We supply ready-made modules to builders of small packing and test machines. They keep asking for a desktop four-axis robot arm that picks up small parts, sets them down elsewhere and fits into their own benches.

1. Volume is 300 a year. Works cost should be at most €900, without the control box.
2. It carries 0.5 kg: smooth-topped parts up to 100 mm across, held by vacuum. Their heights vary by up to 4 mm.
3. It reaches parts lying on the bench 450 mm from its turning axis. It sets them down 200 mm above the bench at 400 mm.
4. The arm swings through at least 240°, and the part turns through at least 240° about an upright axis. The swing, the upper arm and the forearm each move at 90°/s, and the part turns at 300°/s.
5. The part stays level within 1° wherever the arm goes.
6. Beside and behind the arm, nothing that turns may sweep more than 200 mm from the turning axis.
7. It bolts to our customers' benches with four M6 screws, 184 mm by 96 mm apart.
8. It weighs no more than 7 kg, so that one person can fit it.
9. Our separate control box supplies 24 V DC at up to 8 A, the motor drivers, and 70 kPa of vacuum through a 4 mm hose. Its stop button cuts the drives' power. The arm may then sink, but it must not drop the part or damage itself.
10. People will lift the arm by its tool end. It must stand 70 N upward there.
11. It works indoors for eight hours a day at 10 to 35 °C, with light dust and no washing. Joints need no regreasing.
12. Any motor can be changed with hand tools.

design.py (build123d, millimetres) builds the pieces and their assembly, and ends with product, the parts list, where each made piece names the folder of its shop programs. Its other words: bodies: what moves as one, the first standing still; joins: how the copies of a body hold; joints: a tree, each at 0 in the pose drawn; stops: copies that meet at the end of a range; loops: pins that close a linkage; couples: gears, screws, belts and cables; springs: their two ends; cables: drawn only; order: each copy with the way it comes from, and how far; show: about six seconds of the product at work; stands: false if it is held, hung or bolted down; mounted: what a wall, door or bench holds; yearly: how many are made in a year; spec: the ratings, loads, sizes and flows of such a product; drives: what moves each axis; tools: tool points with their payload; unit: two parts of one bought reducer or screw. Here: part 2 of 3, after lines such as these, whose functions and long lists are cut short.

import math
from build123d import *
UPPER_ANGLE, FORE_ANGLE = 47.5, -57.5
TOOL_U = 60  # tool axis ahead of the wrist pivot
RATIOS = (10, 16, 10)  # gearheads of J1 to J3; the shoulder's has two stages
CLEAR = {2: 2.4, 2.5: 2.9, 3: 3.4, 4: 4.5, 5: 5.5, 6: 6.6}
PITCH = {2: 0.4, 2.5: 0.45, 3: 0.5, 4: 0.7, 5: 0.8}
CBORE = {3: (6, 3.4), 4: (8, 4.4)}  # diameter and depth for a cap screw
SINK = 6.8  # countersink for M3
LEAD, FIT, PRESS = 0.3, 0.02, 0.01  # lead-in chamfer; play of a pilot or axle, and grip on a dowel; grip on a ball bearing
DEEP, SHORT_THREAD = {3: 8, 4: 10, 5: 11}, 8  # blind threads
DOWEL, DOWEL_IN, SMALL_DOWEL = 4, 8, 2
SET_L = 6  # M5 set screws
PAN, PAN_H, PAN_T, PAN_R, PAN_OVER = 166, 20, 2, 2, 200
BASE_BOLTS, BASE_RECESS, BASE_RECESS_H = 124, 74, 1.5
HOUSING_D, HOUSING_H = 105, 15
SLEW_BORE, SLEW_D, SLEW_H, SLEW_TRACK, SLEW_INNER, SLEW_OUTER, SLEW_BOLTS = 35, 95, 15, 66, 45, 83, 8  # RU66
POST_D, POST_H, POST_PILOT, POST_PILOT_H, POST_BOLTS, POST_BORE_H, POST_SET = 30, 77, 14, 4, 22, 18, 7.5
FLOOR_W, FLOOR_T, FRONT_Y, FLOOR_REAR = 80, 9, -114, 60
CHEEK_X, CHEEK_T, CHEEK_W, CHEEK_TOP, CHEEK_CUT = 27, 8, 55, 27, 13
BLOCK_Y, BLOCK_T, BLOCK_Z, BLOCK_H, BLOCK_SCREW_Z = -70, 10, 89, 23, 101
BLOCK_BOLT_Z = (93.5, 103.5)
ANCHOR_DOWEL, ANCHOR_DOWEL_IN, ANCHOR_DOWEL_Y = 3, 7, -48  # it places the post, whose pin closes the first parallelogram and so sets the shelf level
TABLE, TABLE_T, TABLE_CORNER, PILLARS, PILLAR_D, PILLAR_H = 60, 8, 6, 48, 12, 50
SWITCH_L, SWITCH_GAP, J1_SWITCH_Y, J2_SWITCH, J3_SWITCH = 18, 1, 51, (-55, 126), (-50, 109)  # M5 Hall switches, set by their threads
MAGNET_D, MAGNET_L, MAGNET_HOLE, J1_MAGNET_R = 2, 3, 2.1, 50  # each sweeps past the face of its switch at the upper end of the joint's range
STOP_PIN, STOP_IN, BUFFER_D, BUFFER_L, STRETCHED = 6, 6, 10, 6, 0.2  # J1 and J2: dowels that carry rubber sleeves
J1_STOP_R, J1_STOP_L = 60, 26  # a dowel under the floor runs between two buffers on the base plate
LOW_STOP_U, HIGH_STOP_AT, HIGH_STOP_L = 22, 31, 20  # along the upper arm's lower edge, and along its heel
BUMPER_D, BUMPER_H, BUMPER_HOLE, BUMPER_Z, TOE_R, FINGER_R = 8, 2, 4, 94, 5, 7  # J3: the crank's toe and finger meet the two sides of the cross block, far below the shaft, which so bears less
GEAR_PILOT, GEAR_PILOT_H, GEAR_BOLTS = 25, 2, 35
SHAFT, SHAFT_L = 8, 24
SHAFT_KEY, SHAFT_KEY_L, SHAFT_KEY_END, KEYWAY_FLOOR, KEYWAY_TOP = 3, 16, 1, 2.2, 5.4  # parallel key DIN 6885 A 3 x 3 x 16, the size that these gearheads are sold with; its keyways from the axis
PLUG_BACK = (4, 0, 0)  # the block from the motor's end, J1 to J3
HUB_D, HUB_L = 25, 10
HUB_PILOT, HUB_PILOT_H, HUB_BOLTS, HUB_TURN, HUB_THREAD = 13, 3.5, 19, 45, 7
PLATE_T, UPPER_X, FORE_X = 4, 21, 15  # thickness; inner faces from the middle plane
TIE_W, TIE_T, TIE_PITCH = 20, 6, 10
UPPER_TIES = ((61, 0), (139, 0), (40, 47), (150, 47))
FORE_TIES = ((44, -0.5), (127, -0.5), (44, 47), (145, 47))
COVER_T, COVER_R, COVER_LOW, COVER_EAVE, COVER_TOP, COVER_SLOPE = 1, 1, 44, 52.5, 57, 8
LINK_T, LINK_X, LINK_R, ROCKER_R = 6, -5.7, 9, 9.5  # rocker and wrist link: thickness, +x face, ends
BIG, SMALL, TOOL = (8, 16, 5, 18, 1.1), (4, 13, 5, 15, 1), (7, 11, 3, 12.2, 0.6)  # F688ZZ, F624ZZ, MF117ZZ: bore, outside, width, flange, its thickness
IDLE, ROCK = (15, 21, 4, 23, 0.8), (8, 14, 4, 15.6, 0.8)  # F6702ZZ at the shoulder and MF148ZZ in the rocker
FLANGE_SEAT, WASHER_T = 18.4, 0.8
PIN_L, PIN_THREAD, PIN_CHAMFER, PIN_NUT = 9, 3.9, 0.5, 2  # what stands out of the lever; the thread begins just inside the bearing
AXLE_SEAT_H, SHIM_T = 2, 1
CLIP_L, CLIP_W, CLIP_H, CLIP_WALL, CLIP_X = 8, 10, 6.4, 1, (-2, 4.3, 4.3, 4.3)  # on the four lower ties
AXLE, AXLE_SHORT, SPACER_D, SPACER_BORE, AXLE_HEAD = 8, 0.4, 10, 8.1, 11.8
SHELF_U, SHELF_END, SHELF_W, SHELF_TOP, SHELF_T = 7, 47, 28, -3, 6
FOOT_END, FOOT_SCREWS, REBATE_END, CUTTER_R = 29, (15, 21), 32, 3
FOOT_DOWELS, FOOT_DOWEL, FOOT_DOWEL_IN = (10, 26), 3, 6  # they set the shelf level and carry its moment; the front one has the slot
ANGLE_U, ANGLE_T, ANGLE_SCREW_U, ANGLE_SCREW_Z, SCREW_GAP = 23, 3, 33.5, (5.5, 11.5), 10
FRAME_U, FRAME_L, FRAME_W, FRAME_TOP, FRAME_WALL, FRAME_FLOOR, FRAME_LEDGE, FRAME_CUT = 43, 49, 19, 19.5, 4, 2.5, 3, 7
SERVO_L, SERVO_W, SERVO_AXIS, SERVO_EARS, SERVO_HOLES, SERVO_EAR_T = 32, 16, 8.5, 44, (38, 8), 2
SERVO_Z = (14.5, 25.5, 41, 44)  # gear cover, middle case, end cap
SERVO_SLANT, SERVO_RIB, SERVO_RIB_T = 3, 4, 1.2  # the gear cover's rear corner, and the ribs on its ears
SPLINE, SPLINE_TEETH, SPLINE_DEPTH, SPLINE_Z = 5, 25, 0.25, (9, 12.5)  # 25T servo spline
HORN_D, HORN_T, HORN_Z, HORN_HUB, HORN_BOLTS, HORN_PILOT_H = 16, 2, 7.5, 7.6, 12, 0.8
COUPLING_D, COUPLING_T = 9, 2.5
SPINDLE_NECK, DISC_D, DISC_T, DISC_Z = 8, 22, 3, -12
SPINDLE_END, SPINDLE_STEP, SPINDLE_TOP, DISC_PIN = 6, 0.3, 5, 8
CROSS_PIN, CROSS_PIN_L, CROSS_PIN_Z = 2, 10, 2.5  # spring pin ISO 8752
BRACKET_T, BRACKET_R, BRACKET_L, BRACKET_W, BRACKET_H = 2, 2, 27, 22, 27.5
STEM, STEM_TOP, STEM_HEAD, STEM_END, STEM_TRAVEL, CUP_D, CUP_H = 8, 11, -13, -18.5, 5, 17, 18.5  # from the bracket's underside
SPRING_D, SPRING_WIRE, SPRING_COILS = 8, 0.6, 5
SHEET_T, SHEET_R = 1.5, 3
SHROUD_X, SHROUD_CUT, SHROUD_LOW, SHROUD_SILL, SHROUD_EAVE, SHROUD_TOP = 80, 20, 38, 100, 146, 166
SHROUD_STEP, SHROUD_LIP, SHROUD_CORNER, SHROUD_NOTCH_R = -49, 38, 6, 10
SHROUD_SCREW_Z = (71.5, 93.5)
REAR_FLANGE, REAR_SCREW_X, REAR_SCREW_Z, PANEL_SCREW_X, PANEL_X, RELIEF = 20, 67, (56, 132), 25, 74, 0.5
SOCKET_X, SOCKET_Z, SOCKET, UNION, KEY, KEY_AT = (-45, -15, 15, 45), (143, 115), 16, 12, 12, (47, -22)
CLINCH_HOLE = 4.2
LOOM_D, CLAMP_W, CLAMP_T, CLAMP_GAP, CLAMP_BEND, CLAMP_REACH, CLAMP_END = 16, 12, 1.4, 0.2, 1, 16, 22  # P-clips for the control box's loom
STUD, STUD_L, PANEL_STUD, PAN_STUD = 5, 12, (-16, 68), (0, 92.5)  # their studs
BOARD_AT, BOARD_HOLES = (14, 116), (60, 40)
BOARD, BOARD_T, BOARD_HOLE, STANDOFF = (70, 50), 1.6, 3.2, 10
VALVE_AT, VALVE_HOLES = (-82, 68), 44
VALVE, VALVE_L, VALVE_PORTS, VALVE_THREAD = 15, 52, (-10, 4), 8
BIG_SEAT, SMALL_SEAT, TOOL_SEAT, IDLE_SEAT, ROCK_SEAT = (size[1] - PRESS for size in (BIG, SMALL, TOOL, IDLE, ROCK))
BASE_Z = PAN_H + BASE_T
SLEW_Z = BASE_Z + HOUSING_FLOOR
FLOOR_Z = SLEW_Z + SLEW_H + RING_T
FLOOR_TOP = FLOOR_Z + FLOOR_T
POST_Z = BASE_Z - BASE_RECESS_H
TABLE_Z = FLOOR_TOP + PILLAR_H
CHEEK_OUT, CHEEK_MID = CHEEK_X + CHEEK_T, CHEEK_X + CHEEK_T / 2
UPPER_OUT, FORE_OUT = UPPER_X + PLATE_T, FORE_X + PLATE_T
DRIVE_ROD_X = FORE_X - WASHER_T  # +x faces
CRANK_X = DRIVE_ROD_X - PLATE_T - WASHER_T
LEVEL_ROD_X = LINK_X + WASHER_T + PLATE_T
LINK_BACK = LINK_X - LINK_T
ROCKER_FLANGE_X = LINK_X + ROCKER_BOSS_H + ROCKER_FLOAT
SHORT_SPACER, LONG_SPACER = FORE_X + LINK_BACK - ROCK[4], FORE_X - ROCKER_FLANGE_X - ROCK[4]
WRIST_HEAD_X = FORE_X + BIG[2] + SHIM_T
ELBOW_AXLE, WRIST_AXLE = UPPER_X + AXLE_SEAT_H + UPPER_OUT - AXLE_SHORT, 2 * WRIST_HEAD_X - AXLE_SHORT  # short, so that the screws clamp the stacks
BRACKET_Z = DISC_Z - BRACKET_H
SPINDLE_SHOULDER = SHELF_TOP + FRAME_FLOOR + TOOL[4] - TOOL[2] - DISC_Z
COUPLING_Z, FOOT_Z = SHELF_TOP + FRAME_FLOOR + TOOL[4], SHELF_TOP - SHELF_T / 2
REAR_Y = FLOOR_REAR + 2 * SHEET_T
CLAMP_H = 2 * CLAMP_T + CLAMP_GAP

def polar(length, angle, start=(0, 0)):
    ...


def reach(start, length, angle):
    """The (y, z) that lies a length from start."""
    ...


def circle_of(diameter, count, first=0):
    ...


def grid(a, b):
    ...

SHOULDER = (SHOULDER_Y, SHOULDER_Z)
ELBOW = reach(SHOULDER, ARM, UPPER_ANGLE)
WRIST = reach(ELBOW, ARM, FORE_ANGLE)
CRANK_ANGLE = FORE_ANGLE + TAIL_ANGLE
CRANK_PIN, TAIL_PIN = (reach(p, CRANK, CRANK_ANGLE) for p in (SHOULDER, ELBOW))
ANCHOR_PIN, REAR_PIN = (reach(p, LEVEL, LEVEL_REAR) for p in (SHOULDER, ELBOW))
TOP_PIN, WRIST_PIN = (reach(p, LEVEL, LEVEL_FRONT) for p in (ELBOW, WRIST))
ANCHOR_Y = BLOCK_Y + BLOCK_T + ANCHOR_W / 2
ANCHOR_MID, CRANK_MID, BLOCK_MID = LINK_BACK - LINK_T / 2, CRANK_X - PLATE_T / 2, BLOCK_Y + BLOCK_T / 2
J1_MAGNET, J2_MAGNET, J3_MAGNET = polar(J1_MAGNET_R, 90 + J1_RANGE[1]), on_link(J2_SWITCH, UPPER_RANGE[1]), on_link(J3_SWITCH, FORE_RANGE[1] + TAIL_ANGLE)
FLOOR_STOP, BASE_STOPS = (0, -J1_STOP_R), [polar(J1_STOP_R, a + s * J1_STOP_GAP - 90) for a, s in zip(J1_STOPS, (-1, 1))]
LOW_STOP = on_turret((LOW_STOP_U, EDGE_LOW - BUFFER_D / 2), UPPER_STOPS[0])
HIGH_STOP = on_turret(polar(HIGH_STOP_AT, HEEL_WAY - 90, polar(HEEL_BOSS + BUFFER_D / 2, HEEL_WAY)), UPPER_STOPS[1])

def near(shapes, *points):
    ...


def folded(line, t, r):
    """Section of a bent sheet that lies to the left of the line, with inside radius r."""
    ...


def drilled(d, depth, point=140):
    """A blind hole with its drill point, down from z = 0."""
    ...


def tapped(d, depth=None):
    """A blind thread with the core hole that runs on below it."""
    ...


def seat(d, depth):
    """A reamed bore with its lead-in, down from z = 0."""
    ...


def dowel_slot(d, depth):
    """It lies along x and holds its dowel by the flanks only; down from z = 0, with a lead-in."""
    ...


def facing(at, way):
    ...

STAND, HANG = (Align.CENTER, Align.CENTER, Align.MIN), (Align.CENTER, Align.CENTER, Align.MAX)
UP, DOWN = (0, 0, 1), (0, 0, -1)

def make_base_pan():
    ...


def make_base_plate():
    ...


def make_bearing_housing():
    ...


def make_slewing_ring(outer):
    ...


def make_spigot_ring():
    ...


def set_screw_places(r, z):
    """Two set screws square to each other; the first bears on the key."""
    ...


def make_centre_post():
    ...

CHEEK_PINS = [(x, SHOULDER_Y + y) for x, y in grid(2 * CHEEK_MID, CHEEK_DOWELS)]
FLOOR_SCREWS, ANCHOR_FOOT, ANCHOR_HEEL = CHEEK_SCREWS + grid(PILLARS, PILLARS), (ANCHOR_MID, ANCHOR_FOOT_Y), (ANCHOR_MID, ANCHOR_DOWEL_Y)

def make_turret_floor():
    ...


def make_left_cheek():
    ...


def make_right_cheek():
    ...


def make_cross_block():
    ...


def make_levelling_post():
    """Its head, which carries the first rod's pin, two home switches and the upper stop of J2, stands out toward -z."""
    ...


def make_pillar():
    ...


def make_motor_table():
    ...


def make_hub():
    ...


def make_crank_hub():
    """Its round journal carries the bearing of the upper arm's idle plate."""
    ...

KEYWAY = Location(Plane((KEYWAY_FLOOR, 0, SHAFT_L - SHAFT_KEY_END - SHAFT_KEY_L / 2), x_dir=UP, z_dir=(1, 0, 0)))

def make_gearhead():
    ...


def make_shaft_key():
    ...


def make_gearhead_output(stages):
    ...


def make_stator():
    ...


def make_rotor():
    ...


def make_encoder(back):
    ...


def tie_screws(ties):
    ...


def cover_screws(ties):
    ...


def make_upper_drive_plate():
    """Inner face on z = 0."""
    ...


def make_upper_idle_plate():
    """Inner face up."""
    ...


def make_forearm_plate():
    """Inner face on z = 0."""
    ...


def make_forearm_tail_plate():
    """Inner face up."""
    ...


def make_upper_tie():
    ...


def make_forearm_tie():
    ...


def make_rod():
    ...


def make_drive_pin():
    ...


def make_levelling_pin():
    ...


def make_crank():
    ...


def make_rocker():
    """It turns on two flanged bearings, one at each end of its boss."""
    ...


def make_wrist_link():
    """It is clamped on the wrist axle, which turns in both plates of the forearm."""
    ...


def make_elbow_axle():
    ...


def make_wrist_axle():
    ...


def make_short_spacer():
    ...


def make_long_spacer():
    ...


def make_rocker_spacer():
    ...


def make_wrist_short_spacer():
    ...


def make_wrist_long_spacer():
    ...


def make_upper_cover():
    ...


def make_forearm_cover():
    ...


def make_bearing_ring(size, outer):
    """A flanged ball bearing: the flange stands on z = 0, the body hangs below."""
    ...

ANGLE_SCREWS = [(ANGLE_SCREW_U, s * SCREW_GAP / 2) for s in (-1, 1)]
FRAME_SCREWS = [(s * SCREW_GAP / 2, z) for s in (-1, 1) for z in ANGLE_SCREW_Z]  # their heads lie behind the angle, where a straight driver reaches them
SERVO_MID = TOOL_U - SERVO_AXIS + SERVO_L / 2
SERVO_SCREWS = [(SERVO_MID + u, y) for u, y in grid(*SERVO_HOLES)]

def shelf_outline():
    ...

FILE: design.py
def make_shelf():
    with BuildPart() as shelf:
        extrude(shelf_outline(), amount=SHELF_T)
        with Locations(*ANGLE_SCREWS):
            Hole(3 / 2)
        with Locations(*[facing((u, LINK_X, SHELF_T / 2), (0, -1, 0)) for u in FOOT_SCREWS]):
            add(tapped(3), mode=Mode.SUBTRACT)
        with Locations(facing((FOOT_DOWELS[0], LINK_X, SHELF_T / 2), (0, -1, 0))):
            add(drilled(FOOT_DOWEL - 0.2, FOOT_DOWEL_IN + 1.6), mode=Mode.SUBTRACT)
            add(seat(FOOT_DOWEL, FOOT_DOWEL_IN + 1), mode=Mode.SUBTRACT)
        with Locations(Pos(FOOT_DOWELS[1], LINK_X, SHELF_T / 2) * Rot(90, 0, 0)):
            add(dowel_slot(FOOT_DOWEL, FOOT_DOWEL_IN + 1), mode=Mode.SUBTRACT)
    return shelf.part


def angle_outline():
    leg, foot = FRAME_U - ANGLE_T, SHELF_TOP + ANGLE_T
    with BuildSketch() as outline:
        Polygon((ANGLE_U, SHELF_TOP), (FRAME_U, SHELF_TOP), (FRAME_U, FRAME_TOP), (leg, FRAME_TOP), (leg, foot), (ANGLE_U, foot), align=None)
        fillet(near(outline.vertices(), (leg, foot)), CUTTER_R)
    return outline.sketch


def make_servo_angle():
    with BuildPart() as angle:
        extrude(angle_outline(), amount=FRAME_W / 2, both=True)
        with Locations(*[facing((u, SHELF_TOP + ANGLE_T, y), (0, 1, 0)) for u, y in ANGLE_SCREWS]):
            CounterSinkHole(CLEAR[3] / 2, SINK / 2, ANGLE_T, 90)
        with Locations(*[facing((FRAME_U, z, y), (1, 0, 0)) for y, z in FRAME_SCREWS]):
            Hole(CLEAR[2.5] / 2, ANGLE_T + 1)
    return angle.part


def frame_outline():
    end, floor, ledge = FRAME_U + FRAME_L, SHELF_TOP + FRAME_FLOOR, FRAME_TOP - FRAME_LEDGE
    back, front, (a, b) = FRAME_U + FRAME_WALL, end - FRAME_WALL, (SERVO_MID + s * (SERVO_L + 1) / 2 for s in (-1, 1))
    inside = [(front, ledge), (front, floor + FRAME_CUT - 2), (front - FRAME_CUT + 2, floor), (back, floor), (back, ledge)]
    with BuildSketch() as outline:
        Polygon((FRAME_U, SHELF_TOP), (end - FRAME_CUT, SHELF_TOP), (end, SHELF_TOP + FRAME_CUT), (end, FRAME_TOP), (b, FRAME_TOP), (b, ledge), *inside, (a, ledge), (a, FRAME_TOP), (FRAME_U, FRAME_TOP), align=None)
        fillet(near(outline.vertices(), *inside), CUTTER_R)
    return outline.sketch


def make_servo_frame():
    with BuildPart() as frame:
        extrude(frame_outline(), amount=FRAME_W / 2, both=True)
        with Locations(facing((TOOL_U, SHELF_TOP + FRAME_FLOOR, 0), (0, 1, 0))):
            add(seat(TOOL_SEAT, FRAME_FLOOR), mode=Mode.SUBTRACT)
        with Locations(*[facing((u, FRAME_TOP, y), (0, 1, 0)) for u, y in SERVO_SCREWS]):
            Cylinder(2 / 2, FRAME_LEDGE + CUTTER_R, align=HANG, mode=Mode.SUBTRACT)
        with Locations(*[facing((FRAME_U, z, y), (-1, 0, 0)) for y, z in FRAME_SCREWS]):
            Cylinder(2.5 / 2, FRAME_WALL + 1, align=HANG, mode=Mode.SUBTRACT)
    return frame.part


def make_servo_case(k):
    """Gear cover with the ears (0), aluminium middle case (1) and end cap (2), about the output's axis."""
    mid = SERVO_MID - TOOL_U
    with BuildPart() as case:
        with BuildSketch(Plane.XY.offset(SERVO_Z[k])), Locations((mid, 0)):
            RectangleRounded(SERVO_L, SERVO_W, 1)
        extrude(amount=SERVO_Z[k + 1] - SERVO_Z[k])
        if k == 0:
            with BuildSketch(Plane.XY.offset(FRAME_TOP)), Locations((mid, 0)):
                RectangleRounded(SERVO_EARS, SERVO_W, 1)
                with Locations(*grid(*SERVO_HOLES)):
                    Circle(CLEAR[2] / 2, mode=Mode.SUBTRACT)
            extrude(amount=SERVO_EAR_T)
            ear, half = FRAME_TOP + SERVO_EAR_T, SERVO_L / 2
            with BuildSketch(Plane.XZ):
                Polygon((mid - half - SERVO_RIB, ear), (mid + half + SERVO_RIB, ear), (mid + half, ear + SERVO_RIB), (mid - half, ear + SERVO_RIB), align=None)
            extrude(amount=SERVO_RIB_T / 2, both=True)
            with BuildSketch(Plane.XZ):
                Polygon((-SERVO_AXIS, SERVO_Z[0]), (SERVO_SLANT - SERVO_AXIS, SERVO_Z[0]), (-SERVO_AXIS, FRAME_TOP), align=None)
            extrude(amount=SERVO_W / 2, both=True, mode=Mode.SUBTRACT)
            with Locations((0, 0, SERVO_Z[0])):
                Cylinder(5.5, 1.5, align=HANG)
                Cylinder(SPLINE / 2 + 0.05, 8, mode=Mode.SUBTRACT)
        if k == 1:
            with Locations((mid + SERVO_L / 2, 0, SERVO_Z[2] - 3)):
                Box(4, 5, 1.5)  # the lead's sleeve
    return case.part


def spline(play=0):
    with BuildSketch(Plane.XY.offset(SPLINE_Z[0])) as teeth:
        Polygon(*[polar((SPLINE + play) / 2 - SPLINE_DEPTH * (k % 2), 180 * k / SPLINE_TEETH) for k in range(2 * SPLINE_TEETH)], align=None)
    return teeth.sketch


def make_servo_output():
    with BuildPart() as output:
        extrude(spline(), amount=SPLINE_Z[1] - SPLINE_Z[0])
        with Locations((0, 0, SPLINE_Z[1])):
            Cylinder(SPLINE / 2, 5.5, align=STAND)
        with Locations(facing((0, 0, SPLINE_Z[0]), DOWN)):
            Hole(2.5 / 2, 5)
    return output.part


def make_servo_horn():
    with BuildPart() as horn:
        with Locations((0, 0, HORN_Z)):
            Cylinder(HORN_D / 2, HORN_T, align=STAND)
            Cylinder(HORN_HUB / 2, SPLINE_Z[1] - HORN_Z, align=STAND)
            Cylinder((SPINDLE_END - FIT) / 2, HORN_PILOT_H, align=HANG)
        extrude(spline(FIT), amount=SPLINE_Z[1] - SPLINE_Z[0], mode=Mode.SUBTRACT)
        for places, d in (([(0, 0)], CLEAR[2.5]), (circle_of(HORN_BOLTS, 4, 45), CLEAR[2])):
            with Locations(*places):
                Hole(d / 2)
    return horn.part


def make_servo_coupling():
    """It is screwed under the horn and stands on the tool bearing's inner ring; the spindle hangs on its cross pin."""
    with BuildPart() as coupling:
        with Locations((0, 0, HORN_Z)):
            Cylinder(HORN_D / 2, COUPLING_T, align=HANG)
            Cylinder(COUPLING_D / 2, HORN_Z - COUPLING_Z, align=HANG)
        with Locations((0, 0, HORN_Z), facing((0, 0, COUPLING_Z), DOWN)):
            add(seat(SPINDLE_END, HORN_Z - COUPLING_Z), mode=Mode.SUBTRACT)
        with Locations(*circle_of(HORN_BOLTS, 4, 45)):
            Hole(2 / 2)
        with Locations(facing((0, 0, CROSS_PIN_Z), (0, 1, 0))):
            Hole(CROSS_PIN / 2)
    return coupling.part


def make_spindle():
    taper = (TOOL[0] - SPINDLE_END) / 2
    with BuildPart() as spindle:
        Cylinder((SPINDLE_END - FIT) / 2, SPINDLE_TOP - DISC_Z, align=STAND)
        chamfer(spindle.edges().group_by(Axis.Z)[-1], LEAD)
        Cylinder((TOOL[0] - FIT) / 2, SPINDLE_STEP - DISC_Z - taper, align=STAND)
        with Locations((0, 0, SPINDLE_STEP - DISC_Z)):
            Cone((TOOL[0] - FIT) / 2, (SPINDLE_END - FIT) / 2, taper, align=HANG)
        Cylinder(SPINDLE_NECK / 2, SPINDLE_SHOULDER, align=STAND)
        Cylinder(DISC_D / 2, DISC_T, align=STAND)
        with Locations(facing((0, 0, CROSS_PIN_Z - DISC_Z), (0, 1, 0))):
            Hole(CROSS_PIN / 2)
        with Locations(facing((0, 0, 0), DOWN)):
            add(tapped(4, SHORT_THREAD), mode=Mode.SUBTRACT)
        with Locations((-DISC_PIN, 0)):
            Hole((SMALL_DOWEL - PRESS) / 2)
    return spindle.part


BRACKET_LINE = [(-BRACKET_L / 2, 0), (BRACKET_L / 2, 0), (BRACKET_L / 2, BRACKET_H), (-BRACKET_L / 2, BRACKET_H)]


def make_tool_bracket():
    with BuildPart() as bracket:
        extrude(Plane.XZ * folded(BRACKET_LINE, BRACKET_T, BRACKET_R), amount=BRACKET_W / 2, both=True)
        Hole(STEM / 2 + 0.1, BRACKET_T)
        for u, d in ((0, CLEAR[4]), (-DISC_PIN, SMALL_DOWEL + 0.1)):
            with Locations((u, 0, BRACKET_H)):
                Hole(d / 2, BRACKET_T)
    return bracket.part


def hexagon(flats, low, high):
    with BuildPart() as bar:
        with BuildSketch(Plane.XY.offset(low)):
            RegularPolygon(flats / 2, 6, major_radius=False, rotation=30)
        extrude(amount=high - low)
    return bar.part


GUIDE_HEAD, STEM_PORT = 2, (STEM_HEAD + STEM_END) / 2
NIPPLE = [(r, STEM_END - z) for r, z in ((3, 0), (3, 2), (3.7, 2), (3, 4))]  # the cup is pushed over its barb


def make_stem_guide():
    with BuildPart() as guide:
        Cylinder(STEM / 2, STEM_TOP, align=STAND)
        add(hexagon(10, -GUIDE_HEAD, 0))
        Hole(2.53)
    return guide.part


def make_stem():
    with BuildPart() as stem:
        with BuildSketch(Plane.XZ):  # the collar and the shoulder end its travel
            Polygon((0, STEM_END - 4), *NIPPLE[::-1], (3, -GUIDE_HEAD - STEM_TRAVEL), (2.5, -GUIDE_HEAD - STEM_TRAVEL), (2.5, STEM_TOP), (3.5, STEM_TOP), (3.5, STEM_TOP + 3), (0, STEM_TOP + 3), align=None)
        revolve(axis=Axis.Z)
        add(hexagon(10, STEM_END, STEM_HEAD))
        with Locations(facing((0, 0, STEM_PORT), (-1, 0, 0))):
            Cylinder(1.5, 10, align=STAND)  # hose barb
            Cylinder(0.9, 10, align=STAND, mode=Mode.SUBTRACT)
        with Locations((0, 0, STEM_PORT + 1)):
            Cylinder(1.25, 10, align=HANG, mode=Mode.SUBTRACT)
    return stem.part


def make_stem_spring():
    rise = -STEM_HEAD - GUIDE_HEAD - SPRING_WIRE
    with BuildPart() as spring:
        with BuildLine():
            coil = Helix(rise / SPRING_COILS, rise, SPRING_D / 2, center=(0, 0, SPRING_WIRE / 2))
        with BuildSketch(Plane(coil @ 0, z_dir=coil % 0)):
            Circle(SPRING_WIRE / 2)
        sweep(is_frenet=True)
    return spring.part


def make_suction_cup():
    r = CUP_D / 2
    skin = [(5.5, 0), (5.5, -4), (r - 1, -5.8), (5.5, -7.6), (r - 0.5, -9.6), (5.7, -11.6), (r - 0.3, -13.4), (6, -15.2), (r, -CUP_H)]
    with BuildPart() as cup:
        with BuildSketch(Plane.XZ):
            Polygon(*[(x, z - STEM_END) for x, z in NIPPLE], *[(x - 1.2, z) for x, z in skin[1:]], *skin[::-1], align=None)
        revolve(axis=Axis.Z)
    return cup.part


# ================================================================ Shrouds
SHROUD_PLAN = [(CHEEK_X, FRONT_Y), (SHROUD_X - SHROUD_CUT, FRONT_Y), (SHROUD_X, FRONT_Y + SHROUD_CUT), (SHROUD_X, REAR_Y), (SHROUD_X - REAR_FLANGE, REAR_Y)]
SHROUD_ROOF = [(SHROUD_X, SHROUD_SILL), (SHROUD_X, SHROUD_EAVE), (SHROUD_X - SHROUD_CUT, SHROUD_TOP), (SHROUD_LIP, SHROUD_TOP)]
ROOF_END = REAR_Y - SHEET_R - SHEET_T - RELIEF
FLANGE_TOP = SHROUD_EAVE - 3
NOTCH_X, NOTCH_Z = FLOOR_W / 2 + RELIEF, FLOOR_TOP + RELIEF
BOARD_SCREWS = [(BOARD_AT[0] + y, BOARD_AT[1] + z) for y, z in grid(*BOARD_HOLES)]
VALVE_SCREWS = [(VALVE_AT[0], VALVE_AT[1] + s * VALVE_HOLES / 2) for s in (-1, 1)]


def shroud_shell():
    """The +x shroud, with the holes that both sides have."""
    with BuildPart() as shroud:
        extrude(Plane.XY.offset(SHROUD_LOW) * folded(SHROUD_PLAN, SHEET_T, SHEET_R), amount=FLANGE_TOP - SHROUD_LOW, dir=UP)
        with Locations((0, SHROUD_STEP, SHROUD_SILL)):  # open round the side motor
            Box(3 * SHROUD_X, SHROUD_X, SHROUD_X, align=(Align.CENTER, Align.MAX, Align.MIN), mode=Mode.SUBTRACT)
        extrude(Plane.XZ.offset(-SHROUD_STEP) * folded(SHROUD_ROOF, SHEET_T, SHEET_R), amount=ROOF_END - SHROUD_STEP, dir=(0, 1, 0))
        with Locations((NOTCH_X, FRONT_Y, NOTCH_Z)):  # round the floor
            Box(SHROUD_X, 4 * SHEET_T, NOTCH_Z, align=(Align.MAX, Align.CENTER, Align.MAX), mode=Mode.SUBTRACT)
        fillet(near(shroud.edges(), (NOTCH_X, FRONT_Y + SHEET_T / 2, SHROUD_LOW)), SHROUD_NOTCH_R)
        fillet(near(shroud.edges(), (SHROUD_LIP, SHROUD_STEP, SHROUD_TOP - SHEET_T / 2)), SHROUD_CORNER)
        with Locations(*[facing((x, y, z), (0, 1, 0)) for x, y, zs in ((CHEEK_MID, FRONT_Y, SHROUD_SCREW_Z), (REAR_SCREW_X, REAR_Y, REAR_SCREW_Z)) for z in zs]):
            Cylinder(CLEAR[3] / 2, 4 * SHEET_T, mode=Mode.SUBTRACT)
    return shroud.part


def make_left_shroud():
    with BuildPart() as shroud:
        add(shroud_shell())
        with Locations((*KEY_AT, SHROUD_TOP)):
            Hole(KEY / 2 + 0.1, SHEET_T)
    return shroud.part


def make_right_shroud():
    with BuildPart() as shroud:
        add(mirror(shroud_shell(), Plane.YZ, mode=Mode.PRIVATE))
        with Locations(*[facing((-SHROUD_X, *p), (-1, 0, 0)) for p in BOARD_SCREWS + VALVE_SCREWS]):
            Hole(CLEAR[3] / 2, SHEET_T)
    return shroud.part


DRIVE_SOCKETS, SIGNAL_X = (SOCKET_X[2], SOCKET_X[1], SOCKET_X[3]), SOCKET_X[0]  # J1, J2, J3
REAR_SCREWS = [(s * REAR_SCREW_X, z) for s in (-1, 1) for z in REAR_SCREW_Z]
PANEL_SCREWS = [(s * PANEL_SCREW_X, FLOOR_Z + FLOOR_T / 2) for s in (-1, 1)]


def panel_outline():
    with BuildSketch() as outline:
        with Locations((0, SHROUD_LOW + SHEET_R)):
            Rectangle(2 * PANEL_X, SHROUD_TOP - SHROUD_LOW - SHEET_R, align=(Align.CENTER, Align.MIN))
        chamfer(outline.vertices().group_by(Axis.Y)[-1], PANEL_X - SHROUD_X + SHROUD_CUT)
        fillet(outline.vertices(), SHEET_R)
        with Locations(*[(x, z) for x in DRIVE_SOCKETS for z in SOCKET_Z], (SIGNAL_X, SOCKET_Z[0])):
            Circle(SOCKET / 2 + 0.1, mode=Mode.SUBTRACT)  # GX16
        with Locations((SIGNAL_X, SOCKET_Z[1])):
            Circle(UNION / 2 + 0.1, mode=Mode.SUBTRACT)
        with Locations(*PANEL_SCREWS):
            Circle(CLEAR[3] / 2, mode=Mode.SUBTRACT)
    return outline.sketch


def make_rear_panel():
    """Inner face up."""
    with BuildPart() as panel:
        extrude(panel_outline(), amount=SHEET_T)
        with Locations(*REAR_SCREWS):
            Hole(CLINCH_HOLE / 2)
        with Locations(PANEL_STUD):
            Hole(STUD / 2)
    return panel.part


# ================================================================ Electrics and air
def make_interface_board():
    with BuildPart() as board:
        with BuildSketch():
            Rectangle(*BOARD)
            with Locations(*grid(*BOARD_HOLES)):
                Circle(BOARD_HOLE / 2, mode=Mode.SUBTRACT)
        extrude(amount=BOARD_T)
    return board.part


def make_socket(pins):
    """GX16: the flange bears on the panel's back at z = 0."""
    places = circle_of(7.6, pins - (pins > 7)) + [(0, 0)] * (pins > 7)
    with BuildPart() as socket:
        with Locations((0, 0, 2)):
            Cylinder(SOCKET / 2, 19)
        Cylinder(19 / 2, 2.5, align=HANG)
        with Locations((0, 0, 2)):
            Cylinder(13.2 / 2, 10, align=STAND, mode=Mode.SUBTRACT)
        with Locations((0, 6.5, 2)):
            Cylinder(0.9, 9.5, align=STAND)  # key
        with Locations((0, 0, -12)), Locations(*places):
            Cylinder(0.75, 21, align=STAND)
    return socket.part


def make_panel_nut(d):
    with BuildPart() as nut:
        add(hexagon(d + 2, 0, 2))
        Hole(d / 2)
    return nut.part


def make_hose_union():
    with BuildPart() as union:
        Cylinder(UNION / 2, 12, align=STAND)
        add(hexagon(14, -4, 0))
        Cylinder(5, 28)
        Hole(2)
    return union.part


def make_teach_key():
    with BuildPart() as key:
        Cylinder(KEY / 2, 14, align=HANG)
        Cone(7, 6, 1.5, align=STAND)
        Cylinder(4, 2.5, align=STAND)
        with Locations((-2, 0, -14), (2, 0, -14)):
            Box(0.5, 2, 4, align=HANG)
    return key.part


def make_home_switch():
    """Sensing face on z = 0."""
    with BuildPart() as switch:
        Cylinder(5 / 2, SWITCH_L, align=STAND)
        chamfer(switch.edges().filter_by(GeomType.CIRCLE), LEAD)
    return switch.part

def make_valve():
    """Mounting face on x = 0, ports toward +y."""
    with BuildPart() as valve:
        Box(VALVE, VALVE, VALVE_L, align=(Align.MIN, Align.CENTER, Align.CENTER))
        with Locations(*[facing((VALVE / 2, 0, z), (0, 1, 0)) for z in VALVE_PORTS]):
            Cylinder(1.5, VALVE, align=STAND)
            Cylinder(0.9, VALVE, align=STAND, mode=Mode.SUBTRACT)
        with Locations((VALVE / 2, 0, VALVE_PORTS[0] - 1)):
            Cylinder(1.25, VALVE_PORTS[1] - VALVE_PORTS[0] + 2, align=STAND, mode=Mode.SUBTRACT)
        with Locations(*[facing((0, 0, s * VALVE_HOLES / 2), (-1, 0, 0)) for s in (-1, 1)]):
            Hole(3 / 2, VALVE_THREAD)
    return valve.part


# ================================================================ Standard fasteners
def make_screw(kind, d, length):
    """Cap, button, flanged button, countersunk or set screw; it bears on z = 0."""
    head, high = {"cap": (1.5 * d + 1, d), "button": (1.9 * d, 0.55 * d), "flanged": (1.9 * d, 0.55 * d), "pan": (2 * d, 0.8 * d), "sunk": (2.24 * d, 0), "set": (d, 0)}[kind]
    key = {2: 1.3, 2.5: 1.5, 3: 2, 4: 2.5, 5: 3}[d] if kind != "cap" else {3: 2.5, 4: 3, 5: 4}[d]
    with BuildPart() as screw:
        Cylinder(d / 2, length, align=HANG)
        chamfer(screw.edges().group_by(Axis.Z)[0], 0.12 * d)
        if kind == "cap":
            Cylinder(head / 2, high, align=STAND)
            chamfer(screw.edges().group_by(Axis.Z)[-1], 0.08 * d)
        elif kind == "sunk":
            Cone(d / 2, head / 2, (head - d) / 2, align=HANG)
        elif kind != "set":
            with BuildSketch(Plane.XZ):
                with BuildLine():
                    Polyline((0.65 * key, high), (0, high), (0, 0), (head / 2, 0), (head / 2, 0.15 * high))
                    RadiusArc((head / 2, 0.15 * high), (0.65 * key, high), -0.6 * head)
                make_face()
            revolve(axis=Axis.Z)
        if kind == "flanged":
            Cylinder(AXLE_HEAD / 2, 1, align=STAND)
        add(hexagon(key if kind != "set" else d / 2, high - 0.4 * d, high), mode=Mode.SUBTRACT)
    return screw.part


def make_nut(d, flats, high):
    with BuildPart() as nut:
        add(hexagon(flats, 0, high))
        Hole(d / 2)
    return nut.part


def make_washer(bore, outside, t):
    with BuildPart() as washer:
        Cylinder(outside / 2, t, align=STAND)
        Hole(bore / 2)
    return washer.part


def make_dowel(d, length):
    with BuildPart() as pin:
        Cylinder(d / 2, length, align=STAND)
        chamfer(pin.edges().filter_by(GeomType.CIRCLE), d / 10)
    return pin.part


def make_stud():
    """A self-clinching stud; its head lies flush in the sheet's far face, at z = 0."""
    with BuildPart() as stud:
        Cylinder(STUD / 2, STUD_L, align=STAND)
        chamfer(stud.edges().group_by(Axis.Z)[-1], 0.6)
    return stud.part


def make_cross_pin():
    wall = 0.4
    with BuildPart() as pin:
        Cylinder(CROSS_PIN / 2, CROSS_PIN_L, align=HANG)
        chamfer(pin.edges().filter_by(GeomType.CIRCLE), 0.45, wall / 2)
        Hole(CROSS_PIN / 2 - wall)
        Box(0.24, CROSS_PIN, CROSS_PIN_L, align=(Align.CENTER, Align.MAX, Align.MAX), mode=Mode.SUBTRACT)
    return pin.part


def make_crank_bumper():
    with BuildPart() as bumper:
        Cylinder(BUMPER_D / 2, BUMPER_H, align=STAND)
        Cylinder((BUMPER_HOLE + STRETCHED) / 2, BUMPER_HOLE, align=HANG)
        chamfer(bumper.edges().group_by(Axis.Z)[0] + bumper.edges().group_by(Axis.Z)[-1], 0.5)
    return bumper.part


def make_loom_clamp():
    """A P-clip; the loom lies along y."""
    r, bend = (LOOM_D + CLAMP_T) / 2, CLAMP_BEND + CLAMP_T / 2  # to the middle of the band
    centre, upper = (0, r + CLAMP_T / 2), CLAMP_H - CLAMP_T / 2
    fall = math.degrees(math.asin((centre[1] - upper - bend) / (r + bend)))
    knee = polar(r + bend, -fall, centre)
    with BuildPart() as band:
        with BuildLine(Plane.XZ) as path:
            Line((CLAMP_END, CLAMP_T / 2), (0, CLAMP_T / 2))
            CenterArc(centre, r, -90, -270 - fall)
            CenterArc(knee, bend, 180 - fall, 90 + fall)
            Line((knee[0], upper), (CLAMP_END, upper))
        with BuildSketch(Plane((CLAMP_END, 0, CLAMP_T / 2), x_dir=(0, 1, 0), z_dir=(-1, 0, 0))):
            Rectangle(CLAMP_W, CLAMP_T)
        sweep(path=path.line)
        with Locations((CLAMP_REACH, 0)):
            Hole((STUD + 0.3) / 2)
        fillet(band.edges().filter_by(Axis.Z).group_by(Axis.X)[-1], 0.4 * CLAMP_W)
    return band.part


def make_cable_clip():
    with BuildPart() as clip:
        with BuildSketch(Plane.YZ), Locations((CLIP_H / 2, 0)):
            RectangleRounded(CLIP_H, CLIP_W, 0.5)
            RectangleRounded(CLIP_H - 2 * CLIP_WALL, CLIP_W - 2 * CLIP_WALL, 1, mode=Mode.SUBTRACT)
            Rectangle(CLIP_H, 1, align=(Align.MIN, Align.CENTER), mode=Mode.SUBTRACT)
        extrude(amount=CLIP_L / 2, both=True)
    return clip.part


def make_clinch_nut():
    with BuildPart() as nut:
        Cylinder(6.3 / 2, 1.5, align=STAND)
        Cylinder(CLINCH_HOLE / 2, 0.9, align=HANG)
        Hole(3 / 2)
    return nut.part


# ================================================================ Places
def link(pivot, angle):
    """A link's frame: u along it, v toward its cover, z toward -x."""
    return Location(Plane((0, *pivot), x_dir=(0, *reach((0, 0), 1, angle)), z_dir=(-1, 0, 0)))


def on(frame, uv, x, side=-1):
    """At x in a link's frame, with its own z toward side * x."""
    return frame * Pos(*uv, -x) * Rot(180 * (side > 0), 0, 0)


def across(pivot, x, side):
    return facing((x, *pivot), (side, 0, 0))


def under(xy, z):
    return Pos(*xy, z) * Rot(180, 0, 0)


O = (0, 0)
TURRET, UPPER, FORE, CRANKED = link(SHOULDER, 0), link(SHOULDER, UPPER_ANGLE), link(ELBOW, FORE_ANGLE), link(SHOULDER, CRANK_ANGLE)
WRISTED = link(WRIST, 0)
HAND = Pos(0, *WRIST) * Rot(0, 0, -90)
TOOLED = HAND * Pos(TOOL_U, 0, 0)
STEMMED = TOOLED * Pos(0, 0, BRACKET_Z)
J1_DRIVE = under(O, TABLE_Z + TABLE_T)
DRIVES = [J1_DRIVE, on(TURRET, O, -CHEEK_OUT, 1) * Rot(0, 0, 135), on(TURRET, O, CHEEK_OUT) * Rot(0, 0, -135)]
HUBS = [on(UPPER, O, -UPPER_X, 1) * Rot(0, 0, HUB_TURN), on(CRANKED, O, CRANK_X, 1) * Rot(0, 0, HUB_TURN + 90)]
OUTPUTS = [J1_DRIVE, on(UPPER, O, -CHEEK_OUT, 1) * Rot(0, 0, HUB_TURN), on(CRANKED, O, CHEEK_OUT) * Rot(0, 0, -HUB_TURN - 90)]
SET_SCREWS = [(Pos(0, 0, POST_Z + POST_H - POST_SET))] + [hub * Pos(0, 0, HUB_L / 2) for hub in HUBS]
SET_PLACES = [frame * facing(*set_screw_places(r + SET_L, 0)[k]) for frame in SET_SCREWS for k, r in enumerate((KEYWAY_FLOOR + SHAFT_KEY, (SHAFT - FIT) / 2))]
SHAFT_KEYS = [place * KEYWAY for place in OUTPUTS]
PINS = [(CRANK_PIN, CRANK_X, 1), (TAIL_PIN, FORE_X, -1), *[(p, LINK_X, 1) for p in (ANCHOR_PIN, REAR_PIN, TOP_PIN, WRIST_PIN)]]  # place, the lever's face, the rod's side
ROD_BEARINGS = [across(p, x + side * (WASHER_T + PLATE_T), side) for p, x, side in PINS]
PIVOT_BEARINGS = [across(p, s * (FORE_X + BIG[4]), -s) for p in (ELBOW, WRIST) for s in (-1, 1)]
ROCKER_BEARINGS = [across(ELBOW, LINK_BACK, -1), across(ELBOW, ROCKER_FLANGE_X, 1)]
HIGH_STOP_X = -UPPER_X - (PLATE_T + BUFFER_L) / 2
BUFFERS = [*[Pos(*p, BASE_Z) for p in BASE_STOPS], *[across(LOW_STOP, s * CHEEK_X, -s) for s in (-1, 1)], across(HIGH_STOP, HIGH_STOP_X, 1)]
ARMS = ((UPPER, UPPER_TIES, UPPER_OUT), (FORE, FORE_TIES, FORE_OUT))
CLIPS = [(body, on(frame, (u, v + TIE_T / 2), x)) for (body, frame, (u, v)), x in zip(
    [("upper arm", UPPER, tie) for tie in UPPER_TIES[:2]] + [("forearm", FORE, tie) for tie in FORE_TIES[:2]], CLIP_X)]
MAGNETS = [under(J1_MAGNET, BASE_Z + HOUSING_H), on(UPPER, J2_MAGNET, -UPPER_X), on(CRANKED, J3_MAGNET, CRANK_X - PLATE_T, 1)]
SWITCHES = [Pos(0, J1_SWITCH_Y, BASE_Z + HOUSING_H + SWITCH_GAP), across(J2_SWITCH, SWITCH_GAP - UPPER_X, 1), across(J3_SWITCH, CRANK_X - PLATE_T - SWITCH_GAP, -1)]
SWITCH_NUTS = [Pos(0, J1_SWITCH_Y, FLOOR_TOP), across(J2_SWITCH, LINK_X, 1), across(J3_SWITCH, LINK_X, 1)]
BOARDED = Location(Plane((-SHROUD_X + SHEET_T + STANDOFF, *BOARD_AT), x_dir=(0, 1, 0), z_dir=(1, 0, 0)))
VALVED = Pos(-SHROUD_X + SHEET_T, *VALVE_AT)


def rear(x, z, y=FLOOR_REAR):
    return Pos(x, y, z) * Rot(-90, 0, 180)


SOCKETS = [(x, z) for z in SOCKET_Z[::-1] for x in DRIVE_SOCKETS] + [(SIGNAL_X, SOCKET_Z[0])]
STUDS = [(rear(*PANEL_STUD), SHEET_T), (Pos(*PAN_STUD) * Rot(0, 0, -90), PAN_T)]  # place, and the sheet that it stands in

if __name__ == "__main__":
    cap3x10, cap4x12, cap4x16, cap4x20 = (make_screw("cap", *size) for size in ((3, 10), (4, 12), (4, 16), (4, 20)))
    button3x5, button3x6, button3x8, button3x10, button3x12 = (make_screw("button", 3, length) for length in (5, 6, 8, 10, 12))
    drive_pin, levelling_pin, axle_screw, set_screw = make_drive_pin(), make_levelling_pin(), make_screw("flanged", 5, 8), make_screw("set", 5, SET_L)
    gearhead, output, stator, rotor, encoder = make_gearhead(), make_gearhead_output(1), make_stator(), make_rotor(), make_encoder(PLUG_BACK[1])
    shaft_key, pillar, rod, upper_tie, forearm_tie = make_shaft_key(), make_pillar(), make_rod(), make_upper_tie(), make_forearm_tie()
    short_spacer, dowel, clinch_nut, switch, magnet = make_short_spacer(), make_dowel(DOWEL, 16), make_clinch_nut(), make_home_switch(), make_dowel(MAGNET_D, MAGNET_L)
    cap3x12, shim, clip = make_screw("cap", 3, 12), make_washer(AXLE + 0.1, SPACER_D, SHIM_T), make_cable_clip()
    big_outer, big_inner, small_outer, small_inner, rock_outer, rock_inner = (make_bearing_ring(size, outer) for size in (BIG, SMALL, ROCK) for outer in (True, False))
    stop_pin, buffer, bumper = make_dowel(STOP_PIN, STOP_IN + BUFFER_L), make_washer(STOP_PIN - STRETCHED, BUFFER_D, BUFFER_L), make_crank_bumper()
    stud, clamp, clamp_washer, clamp_nut = make_stud(), make_loom_clamp(), make_washer(5.3, 10, 1), make_nut(STUD, 8, 4.7)
    foot_dowel, horn_screw = make_dowel(FOOT_DOWEL, LINK_T + FOOT_DOWEL_IN), make_screw("pan", 2, 6)
    pin_washer, pin_nut, switch_nut, standoff = make_washer(4.3, 9, WASHER_T), make_nut(4, 7, PIN_NUT), make_nut(5, 8, 2.5), make_nut(3, 5.5, STANDOFF)
    power_socket, encoder_socket, socket_nut = make_socket(4), make_socket(6), make_panel_nut(SOCKET)
    base_screw, frame_screw, sunk_screw, servo_screw = make_screw("cap", 5, 8), make_screw("button", 2.5, 8), make_screw("sunk", 3, 8), make_screw("pan", 2, 5)
    tool_bearing = TOOLED * Pos(0, 0, SHELF_TOP + FRAME_FLOOR)
    assembly = Compound(children=[
        make_base_pan(),  # Base pan-1
        Pos(0, 0, PAN_H) * make_base_plate(),  # Base plate-1
        *[under(p, PAN_H - PAN_T) * base_screw for p in grid(BASE_BOLTS, BASE_BOLTS)],  # Base screw
        Pos(0, 0, BASE_Z) * make_bearing_housing(),  # Bearing housing-1
        Pos(0, 0, SLEW_Z) * make_slewing_ring(True),  # Slewing bearing outer ring-1
        Pos(0, 0, SLEW_Z) * make_slewing_ring(False),  # Slewing bearing inner ring-1
        *[Pos(*p, SLEW_Z + SLEW_H - CBORE[4][1]) * cap4x20 for p in circle_of(SLEW_OUTER, SLEW_BOLTS)],  # Slewing screw
        *[Pos(*p, FLOOR_TOP) * cap4x20 for p in circle_of(SLEW_INNER, SLEW_BOLTS)],  # Slewing screw
        Pos(0, 0, POST_Z) * make_centre_post(),  # Centre post-1
        *[under(p, PAN_H) * cap4x12 for p in circle_of(POST_BOLTS, 4)],  # Post screw
        Pos(0, 0, SLEW_Z + SLEW_H) * make_spigot_ring(),  # Spigot ring-1
        Pos(0, 0, FLOOR_Z) * make_turret_floor(),  # Turret floor-1
        *[under(p, FLOOR_Z + CBORE[4][1]) * cap4x12 for p in FLOOR_SCREWS],  # Floor screw
        *[Pos(*p, FLOOR_Z) * dowel for p in CHEEK_PINS],  # Cheek dowel
        on(TURRET, O, CHEEK_OUT) * make_left_cheek(),  # Left cheek-1
        on(TURRET, O, -CHEEK_OUT) * Rot(0, 180, 0) * make_right_cheek(),  # Right cheek-1
        Pos(0, BLOCK_MID, BLOCK_Z) * make_cross_block(),  # Cross block-1
        *[across((BLOCK_MID, z), s * CHEEK_OUT, s) * make_screw("cap", 4, 14) for s in (-1, 1) for z in BLOCK_BOLT_Z],  # Block screw
        on(link((ANCHOR_Y, FLOOR_TOP), 0), O, LINK_BACK) * make_levelling_post(),  # Levelling post-1
        facing((ANCHOR_MID, BLOCK_Y + CBORE[3][1], BLOCK_SCREW_Z), (0, -1, 0)) * cap3x12,  # Levelling post screw-1
        under(ANCHOR_FOOT, FLOOR_Z + CBORE[3][1]) * cap3x12,  # Levelling post screw-2
        Pos(*ANCHOR_HEEL, FLOOR_Z) * make_dowel(ANCHOR_DOWEL, FLOOR_T + ANCHOR_DOWEL_IN),  # Post dowel-1
        *[Pos(*p, FLOOR_TOP) * pillar for p in grid(PILLARS, PILLARS)],  # Pillar
        Pos(0, 0, TABLE_Z) * make_motor_table(),  # Motor table-1
        *[Pos(*p, TABLE_Z + TABLE_T) * cap4x16 for p in grid(PILLARS, PILLARS)],  # Table screw
        *[place * gearhead for place in DRIVES[::2]],  # Gearhead
        *[place * output for place in OUTPUTS[::2]],  # Gearhead output
        *[place * rotor for place in DRIVES[::2]],  # Stepper rotor
        J1_DRIVE * stator,  # Turret stepper stator-1
        J1_DRIVE * make_encoder(PLUG_BACK[0]),  # Turret stepper encoder-1
        DRIVES[2] * stator,  # Arm stepper stator-1
        DRIVES[2] * encoder,  # Arm stepper encoder-1
        DRIVES[1] * gearhead,  # Shoulder gearhead-1
        OUTPUTS[1] * make_gearhead_output(2),  # Shoulder gearhead output-1
        DRIVES[1] * rotor,  # Shoulder stepper rotor-1
        DRIVES[1] * stator,  # Shoulder stepper stator-1
        DRIVES[1] * encoder,  # Shoulder stepper encoder-1
        *[place * shaft_key for place in SHAFT_KEYS],  # Shaft key
        *[place * Pos(*p, CHEEK_T - CBORE[3][1]) * cap3x10 for place in DRIVES for p in circle_of(GEAR_BOLTS, 4, 45)],  # Gearhead screw
        HUBS[0] * make_hub(),  # Hub-1
        HUBS[1] * make_crank_hub(),  # Crank hub-1
        *[place * under(p, -PLATE_T) * button3x10 for place in HUBS for p in circle_of(HUB_BOLTS, 4, HUB_TURN)],  # Hub screw
        *[place * set_screw for place in SET_PLACES],  # Set screw
        HUBS[0] * Pos(0, 0, HUB_L) * make_washer(3.2, 12, 1),  # Shaft washer-1
        HUBS[0] * Pos(0, 0, HUB_L + 1) * button3x6,  # Shaft screw-1
        on(UPPER, O, -UPPER_X) * make_upper_drive_plate(),  # Upper drive plate-1
        on(UPPER, O, UPPER_OUT) * make_upper_idle_plate(),  # Upper idle plate-1
        on(FORE, O, -FORE_X) * make_forearm_plate(),  # Forearm plate-1
        on(FORE, O, FORE_OUT) * make_forearm_tail_plate(),  # Forearm tail plate-1
        *[on(UPPER, p, 0) * upper_tie for p in UPPER_TIES],  # Upper tie
        *[on(FORE, p, 0) * forearm_tie for p in FORE_TIES],  # Forearm tie
        *[on(frame, p, s * x, s) * button3x10 for frame, ties, x in ARMS for s in (-1, 1) for p in tie_screws(ties)],  # Tie screw
        UPPER * Rot(-90, 0, 0) * make_upper_cover(),  # Upper cover-1
        FORE * Rot(-90, 0, 0) * make_forearm_cover(),  # Forearm cover-1
        *[on(frame, p, s * (x + COVER_T), s) * button3x5 for frame, ties, x in ARMS for s in (-1, 1) for p in cover_screws(ties)],  # Cover screw
        on(CRANKED, O, CRANK_X) * make_crank(),  # Crank-1
        on(link(ELBOW, 0), O, LINK_X) * make_rocker(),  # Rocker-1
        on(link(CRANK_PIN, UPPER_ANGLE), O, DRIVE_ROD_X) * rod,  # Rod-1
        on(link(ANCHOR_PIN, UPPER_ANGLE), O, LEVEL_ROD_X) * rod,  # Rod-2
        on(link(TOP_PIN, FORE_ANGLE), O, LEVEL_ROD_X) * rod,  # Rod-3
        *[place * small_outer for place in ROD_BEARINGS],  # Rod bearing outer ring
        *[place * small_inner for place in ROD_BEARINGS],  # Rod bearing inner ring
        *[across(*pin) * drive_pin for pin in PINS[:2]],  # Drive pin
        *[across(*pin) * levelling_pin for pin in PINS[2:]],  # Levelling pin
        *[across(*pin) * pin_washer for pin in PINS],  # Pin washer
        *[place * Pos(0, 0, SMALL[4]) * pin_nut for place in ROD_BEARINGS],  # Pin nut
        *[place * big_outer for place in PIVOT_BEARINGS],  # Pivot bearing outer ring
        *[place * big_inner for place in PIVOT_BEARINGS],  # Pivot bearing inner ring
        across(SHOULDER, UPPER_X, -1) * make_bearing_ring(IDLE, True),  # Shoulder bearing outer ring-1
        across(SHOULDER, UPPER_X, -1) * make_bearing_ring(IDLE, False),  # Shoulder bearing inner ring-1
        *[place * rock_outer for place in ROCKER_BEARINGS],  # Rocker bearing outer ring
        *[place * rock_inner for place in ROCKER_BEARINGS],  # Rocker bearing inner ring
        across(ELBOW, ELBOW_AXLE / 2 - UPPER_X - AXLE_SEAT_H, 1) * make_elbow_axle(),  # Elbow axle-1
        across(WRIST, 0, 1) * make_wrist_axle(),  # Wrist axle-1
        across(ELBOW, -FORE_X, 1) * short_spacer,  # Short spacer-1
        across(ELBOW, SHORT_SPACER + ROCK[2] - FORE_X, 1) * make_rocker_spacer(),  # Rocker spacer-1
        across(ELBOW, FORE_X, -1) * make_long_spacer(),  # Long spacer-1
        across(WRIST, -FORE_X, 1) * make_wrist_short_spacer(),  # Wrist short spacer-1
        across(WRIST, FORE_X, -1) * make_wrist_long_spacer(),  # Wrist long spacer-1
        *[across(p, s * x, -s) * shim for p, x in ((WRIST, WRIST_HEAD_X), (ELBOW, UPPER_X)) for s in (-1, 1)],  # Pivot shim
        across(ELBOW, -UPPER_OUT, -1) * make_screw("button", 4, 10),  # Elbow screw-1
        *[across(p, s * x, s) * axle_screw for p, s, x in ((ELBOW, 1, UPPER_OUT), (WRIST, -1, WRIST_HEAD_X), (WRIST, 1, WRIST_HEAD_X))],  # Axle screw
        on(WRISTED, O, LINK_X) * make_wrist_link(),  # Wrist link-1
        HAND * Pos(0, 0, SHELF_TOP - SHELF_T) * make_shelf(),  # Shelf-1
        *[on(WRISTED, (u, FOOT_Z), LINK_BACK) * button3x12 for u in FOOT_SCREWS],  # Shelf screw
        *[on(WRISTED, (u, FOOT_Z), LINK_BACK, 1) * foot_dowel for u in FOOT_DOWELS],  # Shelf dowel
        WRISTED * make_servo_angle(),  # Servo angle-1
        *[HAND * Pos(*p, SHELF_TOP + ANGLE_T) * sunk_screw for p in ANGLE_SCREWS],  # Angle screw
        WRISTED * make_servo_frame(),  # Servo frame-1
        *[HAND * facing((FRAME_U - ANGLE_T, *p), (-1, 0, 0)) * frame_screw for p in FRAME_SCREWS],  # Frame screw
        TOOLED * make_servo_case(0),  # Servo gear cover-1
        TOOLED * make_servo_case(1),  # Servo case-1
        TOOLED * make_servo_case(2),  # Servo end cap-1
        TOOLED * make_servo_output(),  # Servo output-1
        TOOLED * make_servo_horn(),  # Servo horn-1
        TOOLED * under(O, HORN_Z - HORN_PILOT_H) * make_screw("button", 2.5, 6),  # Spline screw-1
        TOOLED * make_servo_coupling(),  # Servo coupling-1
        *[TOOLED * Pos(*p, HORN_Z + HORN_T) * horn_screw for p in circle_of(HORN_BOLTS, 4, 45)],  # Horn screw
        *[HAND * Pos(*p, FRAME_TOP + SERVO_EAR_T) * servo_screw for p in SERVO_SCREWS],  # Servo screw
        tool_bearing * make_bearing_ring(TOOL, True),  # Tool bearing outer ring-1
        tool_bearing * make_bearing_ring(TOOL, False),  # Tool bearing inner ring-1
        TOOLED * Pos(0, 0, DISC_Z) * make_spindle(),  # Spindle-1
        TOOLED * Pos(0, -CROSS_PIN_L / 2, CROSS_PIN_Z) * Rot(90, 0, 90) * make_cross_pin(),  # Cross pin-1
        TOOLED * Pos(-DISC_PIN, 0, DISC_Z - BRACKET_T) * make_dowel(SMALL_DOWEL, 4),  # Bracket dowel-1
        STEMMED * make_tool_bracket(),  # Tool bracket-1
        TOOLED * under(O, DISC_Z - BRACKET_T) * make_screw("button", 4, 8),  # Bracket screw-1
        STEMMED * make_stem_guide(),  # Stem guide-1
        STEMMED * make_stem(),  # Stem-1
        STEMMED * Pos(0, 0, STEM_HEAD) * make_stem_spring(),  # Stem spring-1
        STEMMED * Pos(0, 0, BRACKET_T) * make_nut(STEM, 10, 2.5),  # Stem nut-1
        STEMMED * Pos(0, 0, STEM_END) * make_suction_cup(),  # Suction cup-1
        make_left_shroud(),  # Left shroud-1
        make_right_shroud(),  # Right shroud-1
        *[facing((s * CHEEK_MID, FRONT_Y, z), (0, -1, 0)) * button3x8 for s in (-1, 1) for z in SHROUD_SCREW_Z],  # Shroud screw
        *[rear(*p, FLOOR_REAR + SHEET_T) * button3x8 for p in PANEL_SCREWS],  # Panel screw
        *[rear(*p, REAR_Y) * button3x6 for p in REAR_SCREWS],  # Rear screw
        Pos(0, FLOOR_REAR + SHEET_T, 0) * Rot(90, 0, 0) * make_rear_panel(),  # Rear panel-1
        *[facing((x, FLOOR_REAR, z), (0, -1, 0)) * clinch_nut for x, z in REAR_SCREWS],  # Clinch nut
        *[rear(*p) * power_socket for p in SOCKETS[:3]],  # Motor socket
        *[rear(*p) * encoder_socket for p in SOCKETS[3:6]],  # Encoder socket
        rear(*SOCKETS[6]) * make_socket(9),  # Signal socket-1
        *[rear(*p, FLOOR_REAR + SHEET_T) * socket_nut for p in SOCKETS],  # Socket nut
        rear(SIGNAL_X, SOCKET_Z[1]) * make_hose_union(),  # Hose union-1
        rear(SIGNAL_X, SOCKET_Z[1], FLOOR_REAR + SHEET_T) * make_panel_nut(UNION),  # Union nut-1
        Pos(*KEY_AT, SHROUD_TOP) * make_teach_key(),  # Teach key-1
        under(KEY_AT, SHROUD_TOP - SHEET_T) * make_panel_nut(KEY),  # Key nut-1
        *[place * switch for place in SWITCHES],  # Home switch
        *[place * switch_nut for place in SWITCH_NUTS],  # Switch nut
        *[place * magnet for place in MAGNETS],  # Home magnet
        *[place * Pos(0, 0, -STOP_IN) * stop_pin for place in BUFFERS[:4]],  # Stop pin
        BUFFERS[4] * make_dowel(STOP_PIN, HIGH_STOP_L),  # Post stop pin-1
        under(FLOOR_STOP, FLOOR_TOP) * make_dowel(STOP_PIN, J1_STOP_L),  # Floor stop pin-1
        *[place * buffer for place in BUFFERS],  # Buffer
        *[facing((CRANK_MID, BLOCK_MID + s * BLOCK_T / 2, BUMPER_Z), (0, s, 0)) * bumper for s in (-1, 1)],  # Crank bumper
        *[place * stud for place, _ in STUDS],  # Clamp stud
        *[place * Pos(-CLAMP_REACH, 0, t) * clamp for place, t in STUDS],  # Loom clamp
        *[place * Pos(0, 0, t + CLAMP_H) * clamp_washer for place, t in STUDS],  # Clamp washer
        *[place * Pos(0, 0, t + CLAMP_H + 1) * clamp_nut for place, t in STUDS],  # Clamp nut
        *[place * clip for _, place in CLIPS],  # Cable clip
        BOARDED * make_interface_board(),  # Interface board-1
        *[across(p, -SHROUD_X + SHEET_T, 1) * standoff for p in BOARD_SCREWS],  # Standoff
        *[BOARDED * Pos(*p, BOARD_T) * button3x6 for p in grid(*BOARD_HOLES)],  # Board screw
        VALVED * make_valve(),  # Vacuum valve-1
        *[across(p, -SHROUD_X, -1) * button3x6 for p in BOARD_SCREWS],  # Side screw
        *[across(p, -SHROUD_X, -1) * button3x8 for p in VALVE_SCREWS],  # Valve screw
    ])

# ================================================================ The product
ALLOY, SHEET, STAINLESS = "aluminium 6061-T6", "aluminium 5052-H32", "stainless steel 303"
ANODISED, WHITE = "black anodised", "#f4f4f4 paint"
BLACK, DRIVE_GREY, GEAR_GREY = "#2c2c2d paint", "#808183 paint", "#434446 paint"
STEPPER, SHOULDER_STEPPER = (f"closed-loop stepper motor NEMA 17, 24 V 1.7 A 0.45 N m, 1000-line encoder, with planetary gearbox {ratio}:1, keyed shaft" for ratio in RATIOS[:2])

SERVO = "mini servo 32 x 16, metal gears, 270 deg, 6 V 2 A, 1.5 N m, 25T spline"
SLEWING = "bolted crossed roller bearing 35 x 95 x 15, static 22.3 kN"
PLUNGER = "non-rotating sprung suction cup holder M8 x 0.75, 5 mm travel, side port"


def copies(name, *numbers):
    """Copies by their numbers; a pair of numbers is a run."""
    return [f"{name}-{k}" for n in numbers for k in (range(n[0], n[1] + 1) if isinstance(n, tuple) else [n])]


def one(*names):
    return [f"{name}-1" for name in names]


def thread(male, d, start, end, pitch=None):
    return {"male": male, "d": d, "pitch": pitch or PITCH[d], "from": list(start), "to": list(end)}


def axial(male, d, z0, z1, pitch=None):
    return [thread(male, d, (0, 0, z0), (0, 0, z1), pitch)]


def made(name, material=ALLOY, finish=ANODISED):
    return {name: {"folder": name.lower().replace(" ", "_"), "material": material, "finish": finish}}


def unit(name, material, finish, grams, threads=()):
    return {"bought": name, "material": material, "finish": finish, "grams": grams, **({"threads": list(threads)} if threads else {})}


def bearing_pieces(name, bought, grams):
    return {f"{name} {ring} ring": unit(bought, "bearing steel", "ground steel", g) for ring, g in zip(("outer", "inner"), grams)}


def rings(name, *numbers):
    return copies(f"{name} bearing outer ring", *numbers) + copies(f"{name} bearing inner ring", *numbers)


def spot(frame, *at):
    return [round(c, 2) for c in (frame * Pos(*at)).position]


def way(frame, *along):
    return [round(c, 3) for c in ((frame * Pos(*along)).position - frame.position).normalized()]


pieces = {}
for name in ("Base plate", "Bearing housing", "Spigot ring", "Centre post", "Turret floor", "Left cheek", "Right cheek", "Cross block", "Levelling post", "Pillar", "Motor table",
             "Upper drive plate", "Upper idle plate", "Forearm plate", "Forearm tail plate", "Upper tie", "Forearm tie", "Crank", "Rocker", "Rod", "Wrist link", "Shelf",
             "Servo frame", "Servo coupling", "Spindle"):
    pieces |= made(name)
for name in ("Left shroud", "Right shroud", "Rear panel", "Upper cover", "Forearm cover", "Tool bracket"):
    pieces |= made(name, SHEET, WHITE)
for name in ("Elbow axle", "Wrist axle", "Short spacer", "Long spacer", "Rocker spacer", "Wrist short spacer", "Wrist long spacer"):
    pieces |= made(name, STAINLESS, "stainless steel")
for name in ("Hub", "Crank hub"):
    pieces |= made(name, "free-cutting steel 11SMnPb30", "blackened steel")
for name in ("Drive pin", "Levelling pin"):
    pieces |= made(name, "stainless steel 17-4PH", "stainless steel")  # aged to H1025, for the same hand
pieces |= made("Servo angle", "aluminium 7075-T6")  # its thin foot bears a hand that lifts the arm by the servo
pieces |= made("Base pan", "steel DC01", BLACK) | made("Interface board", "FR4", "black")
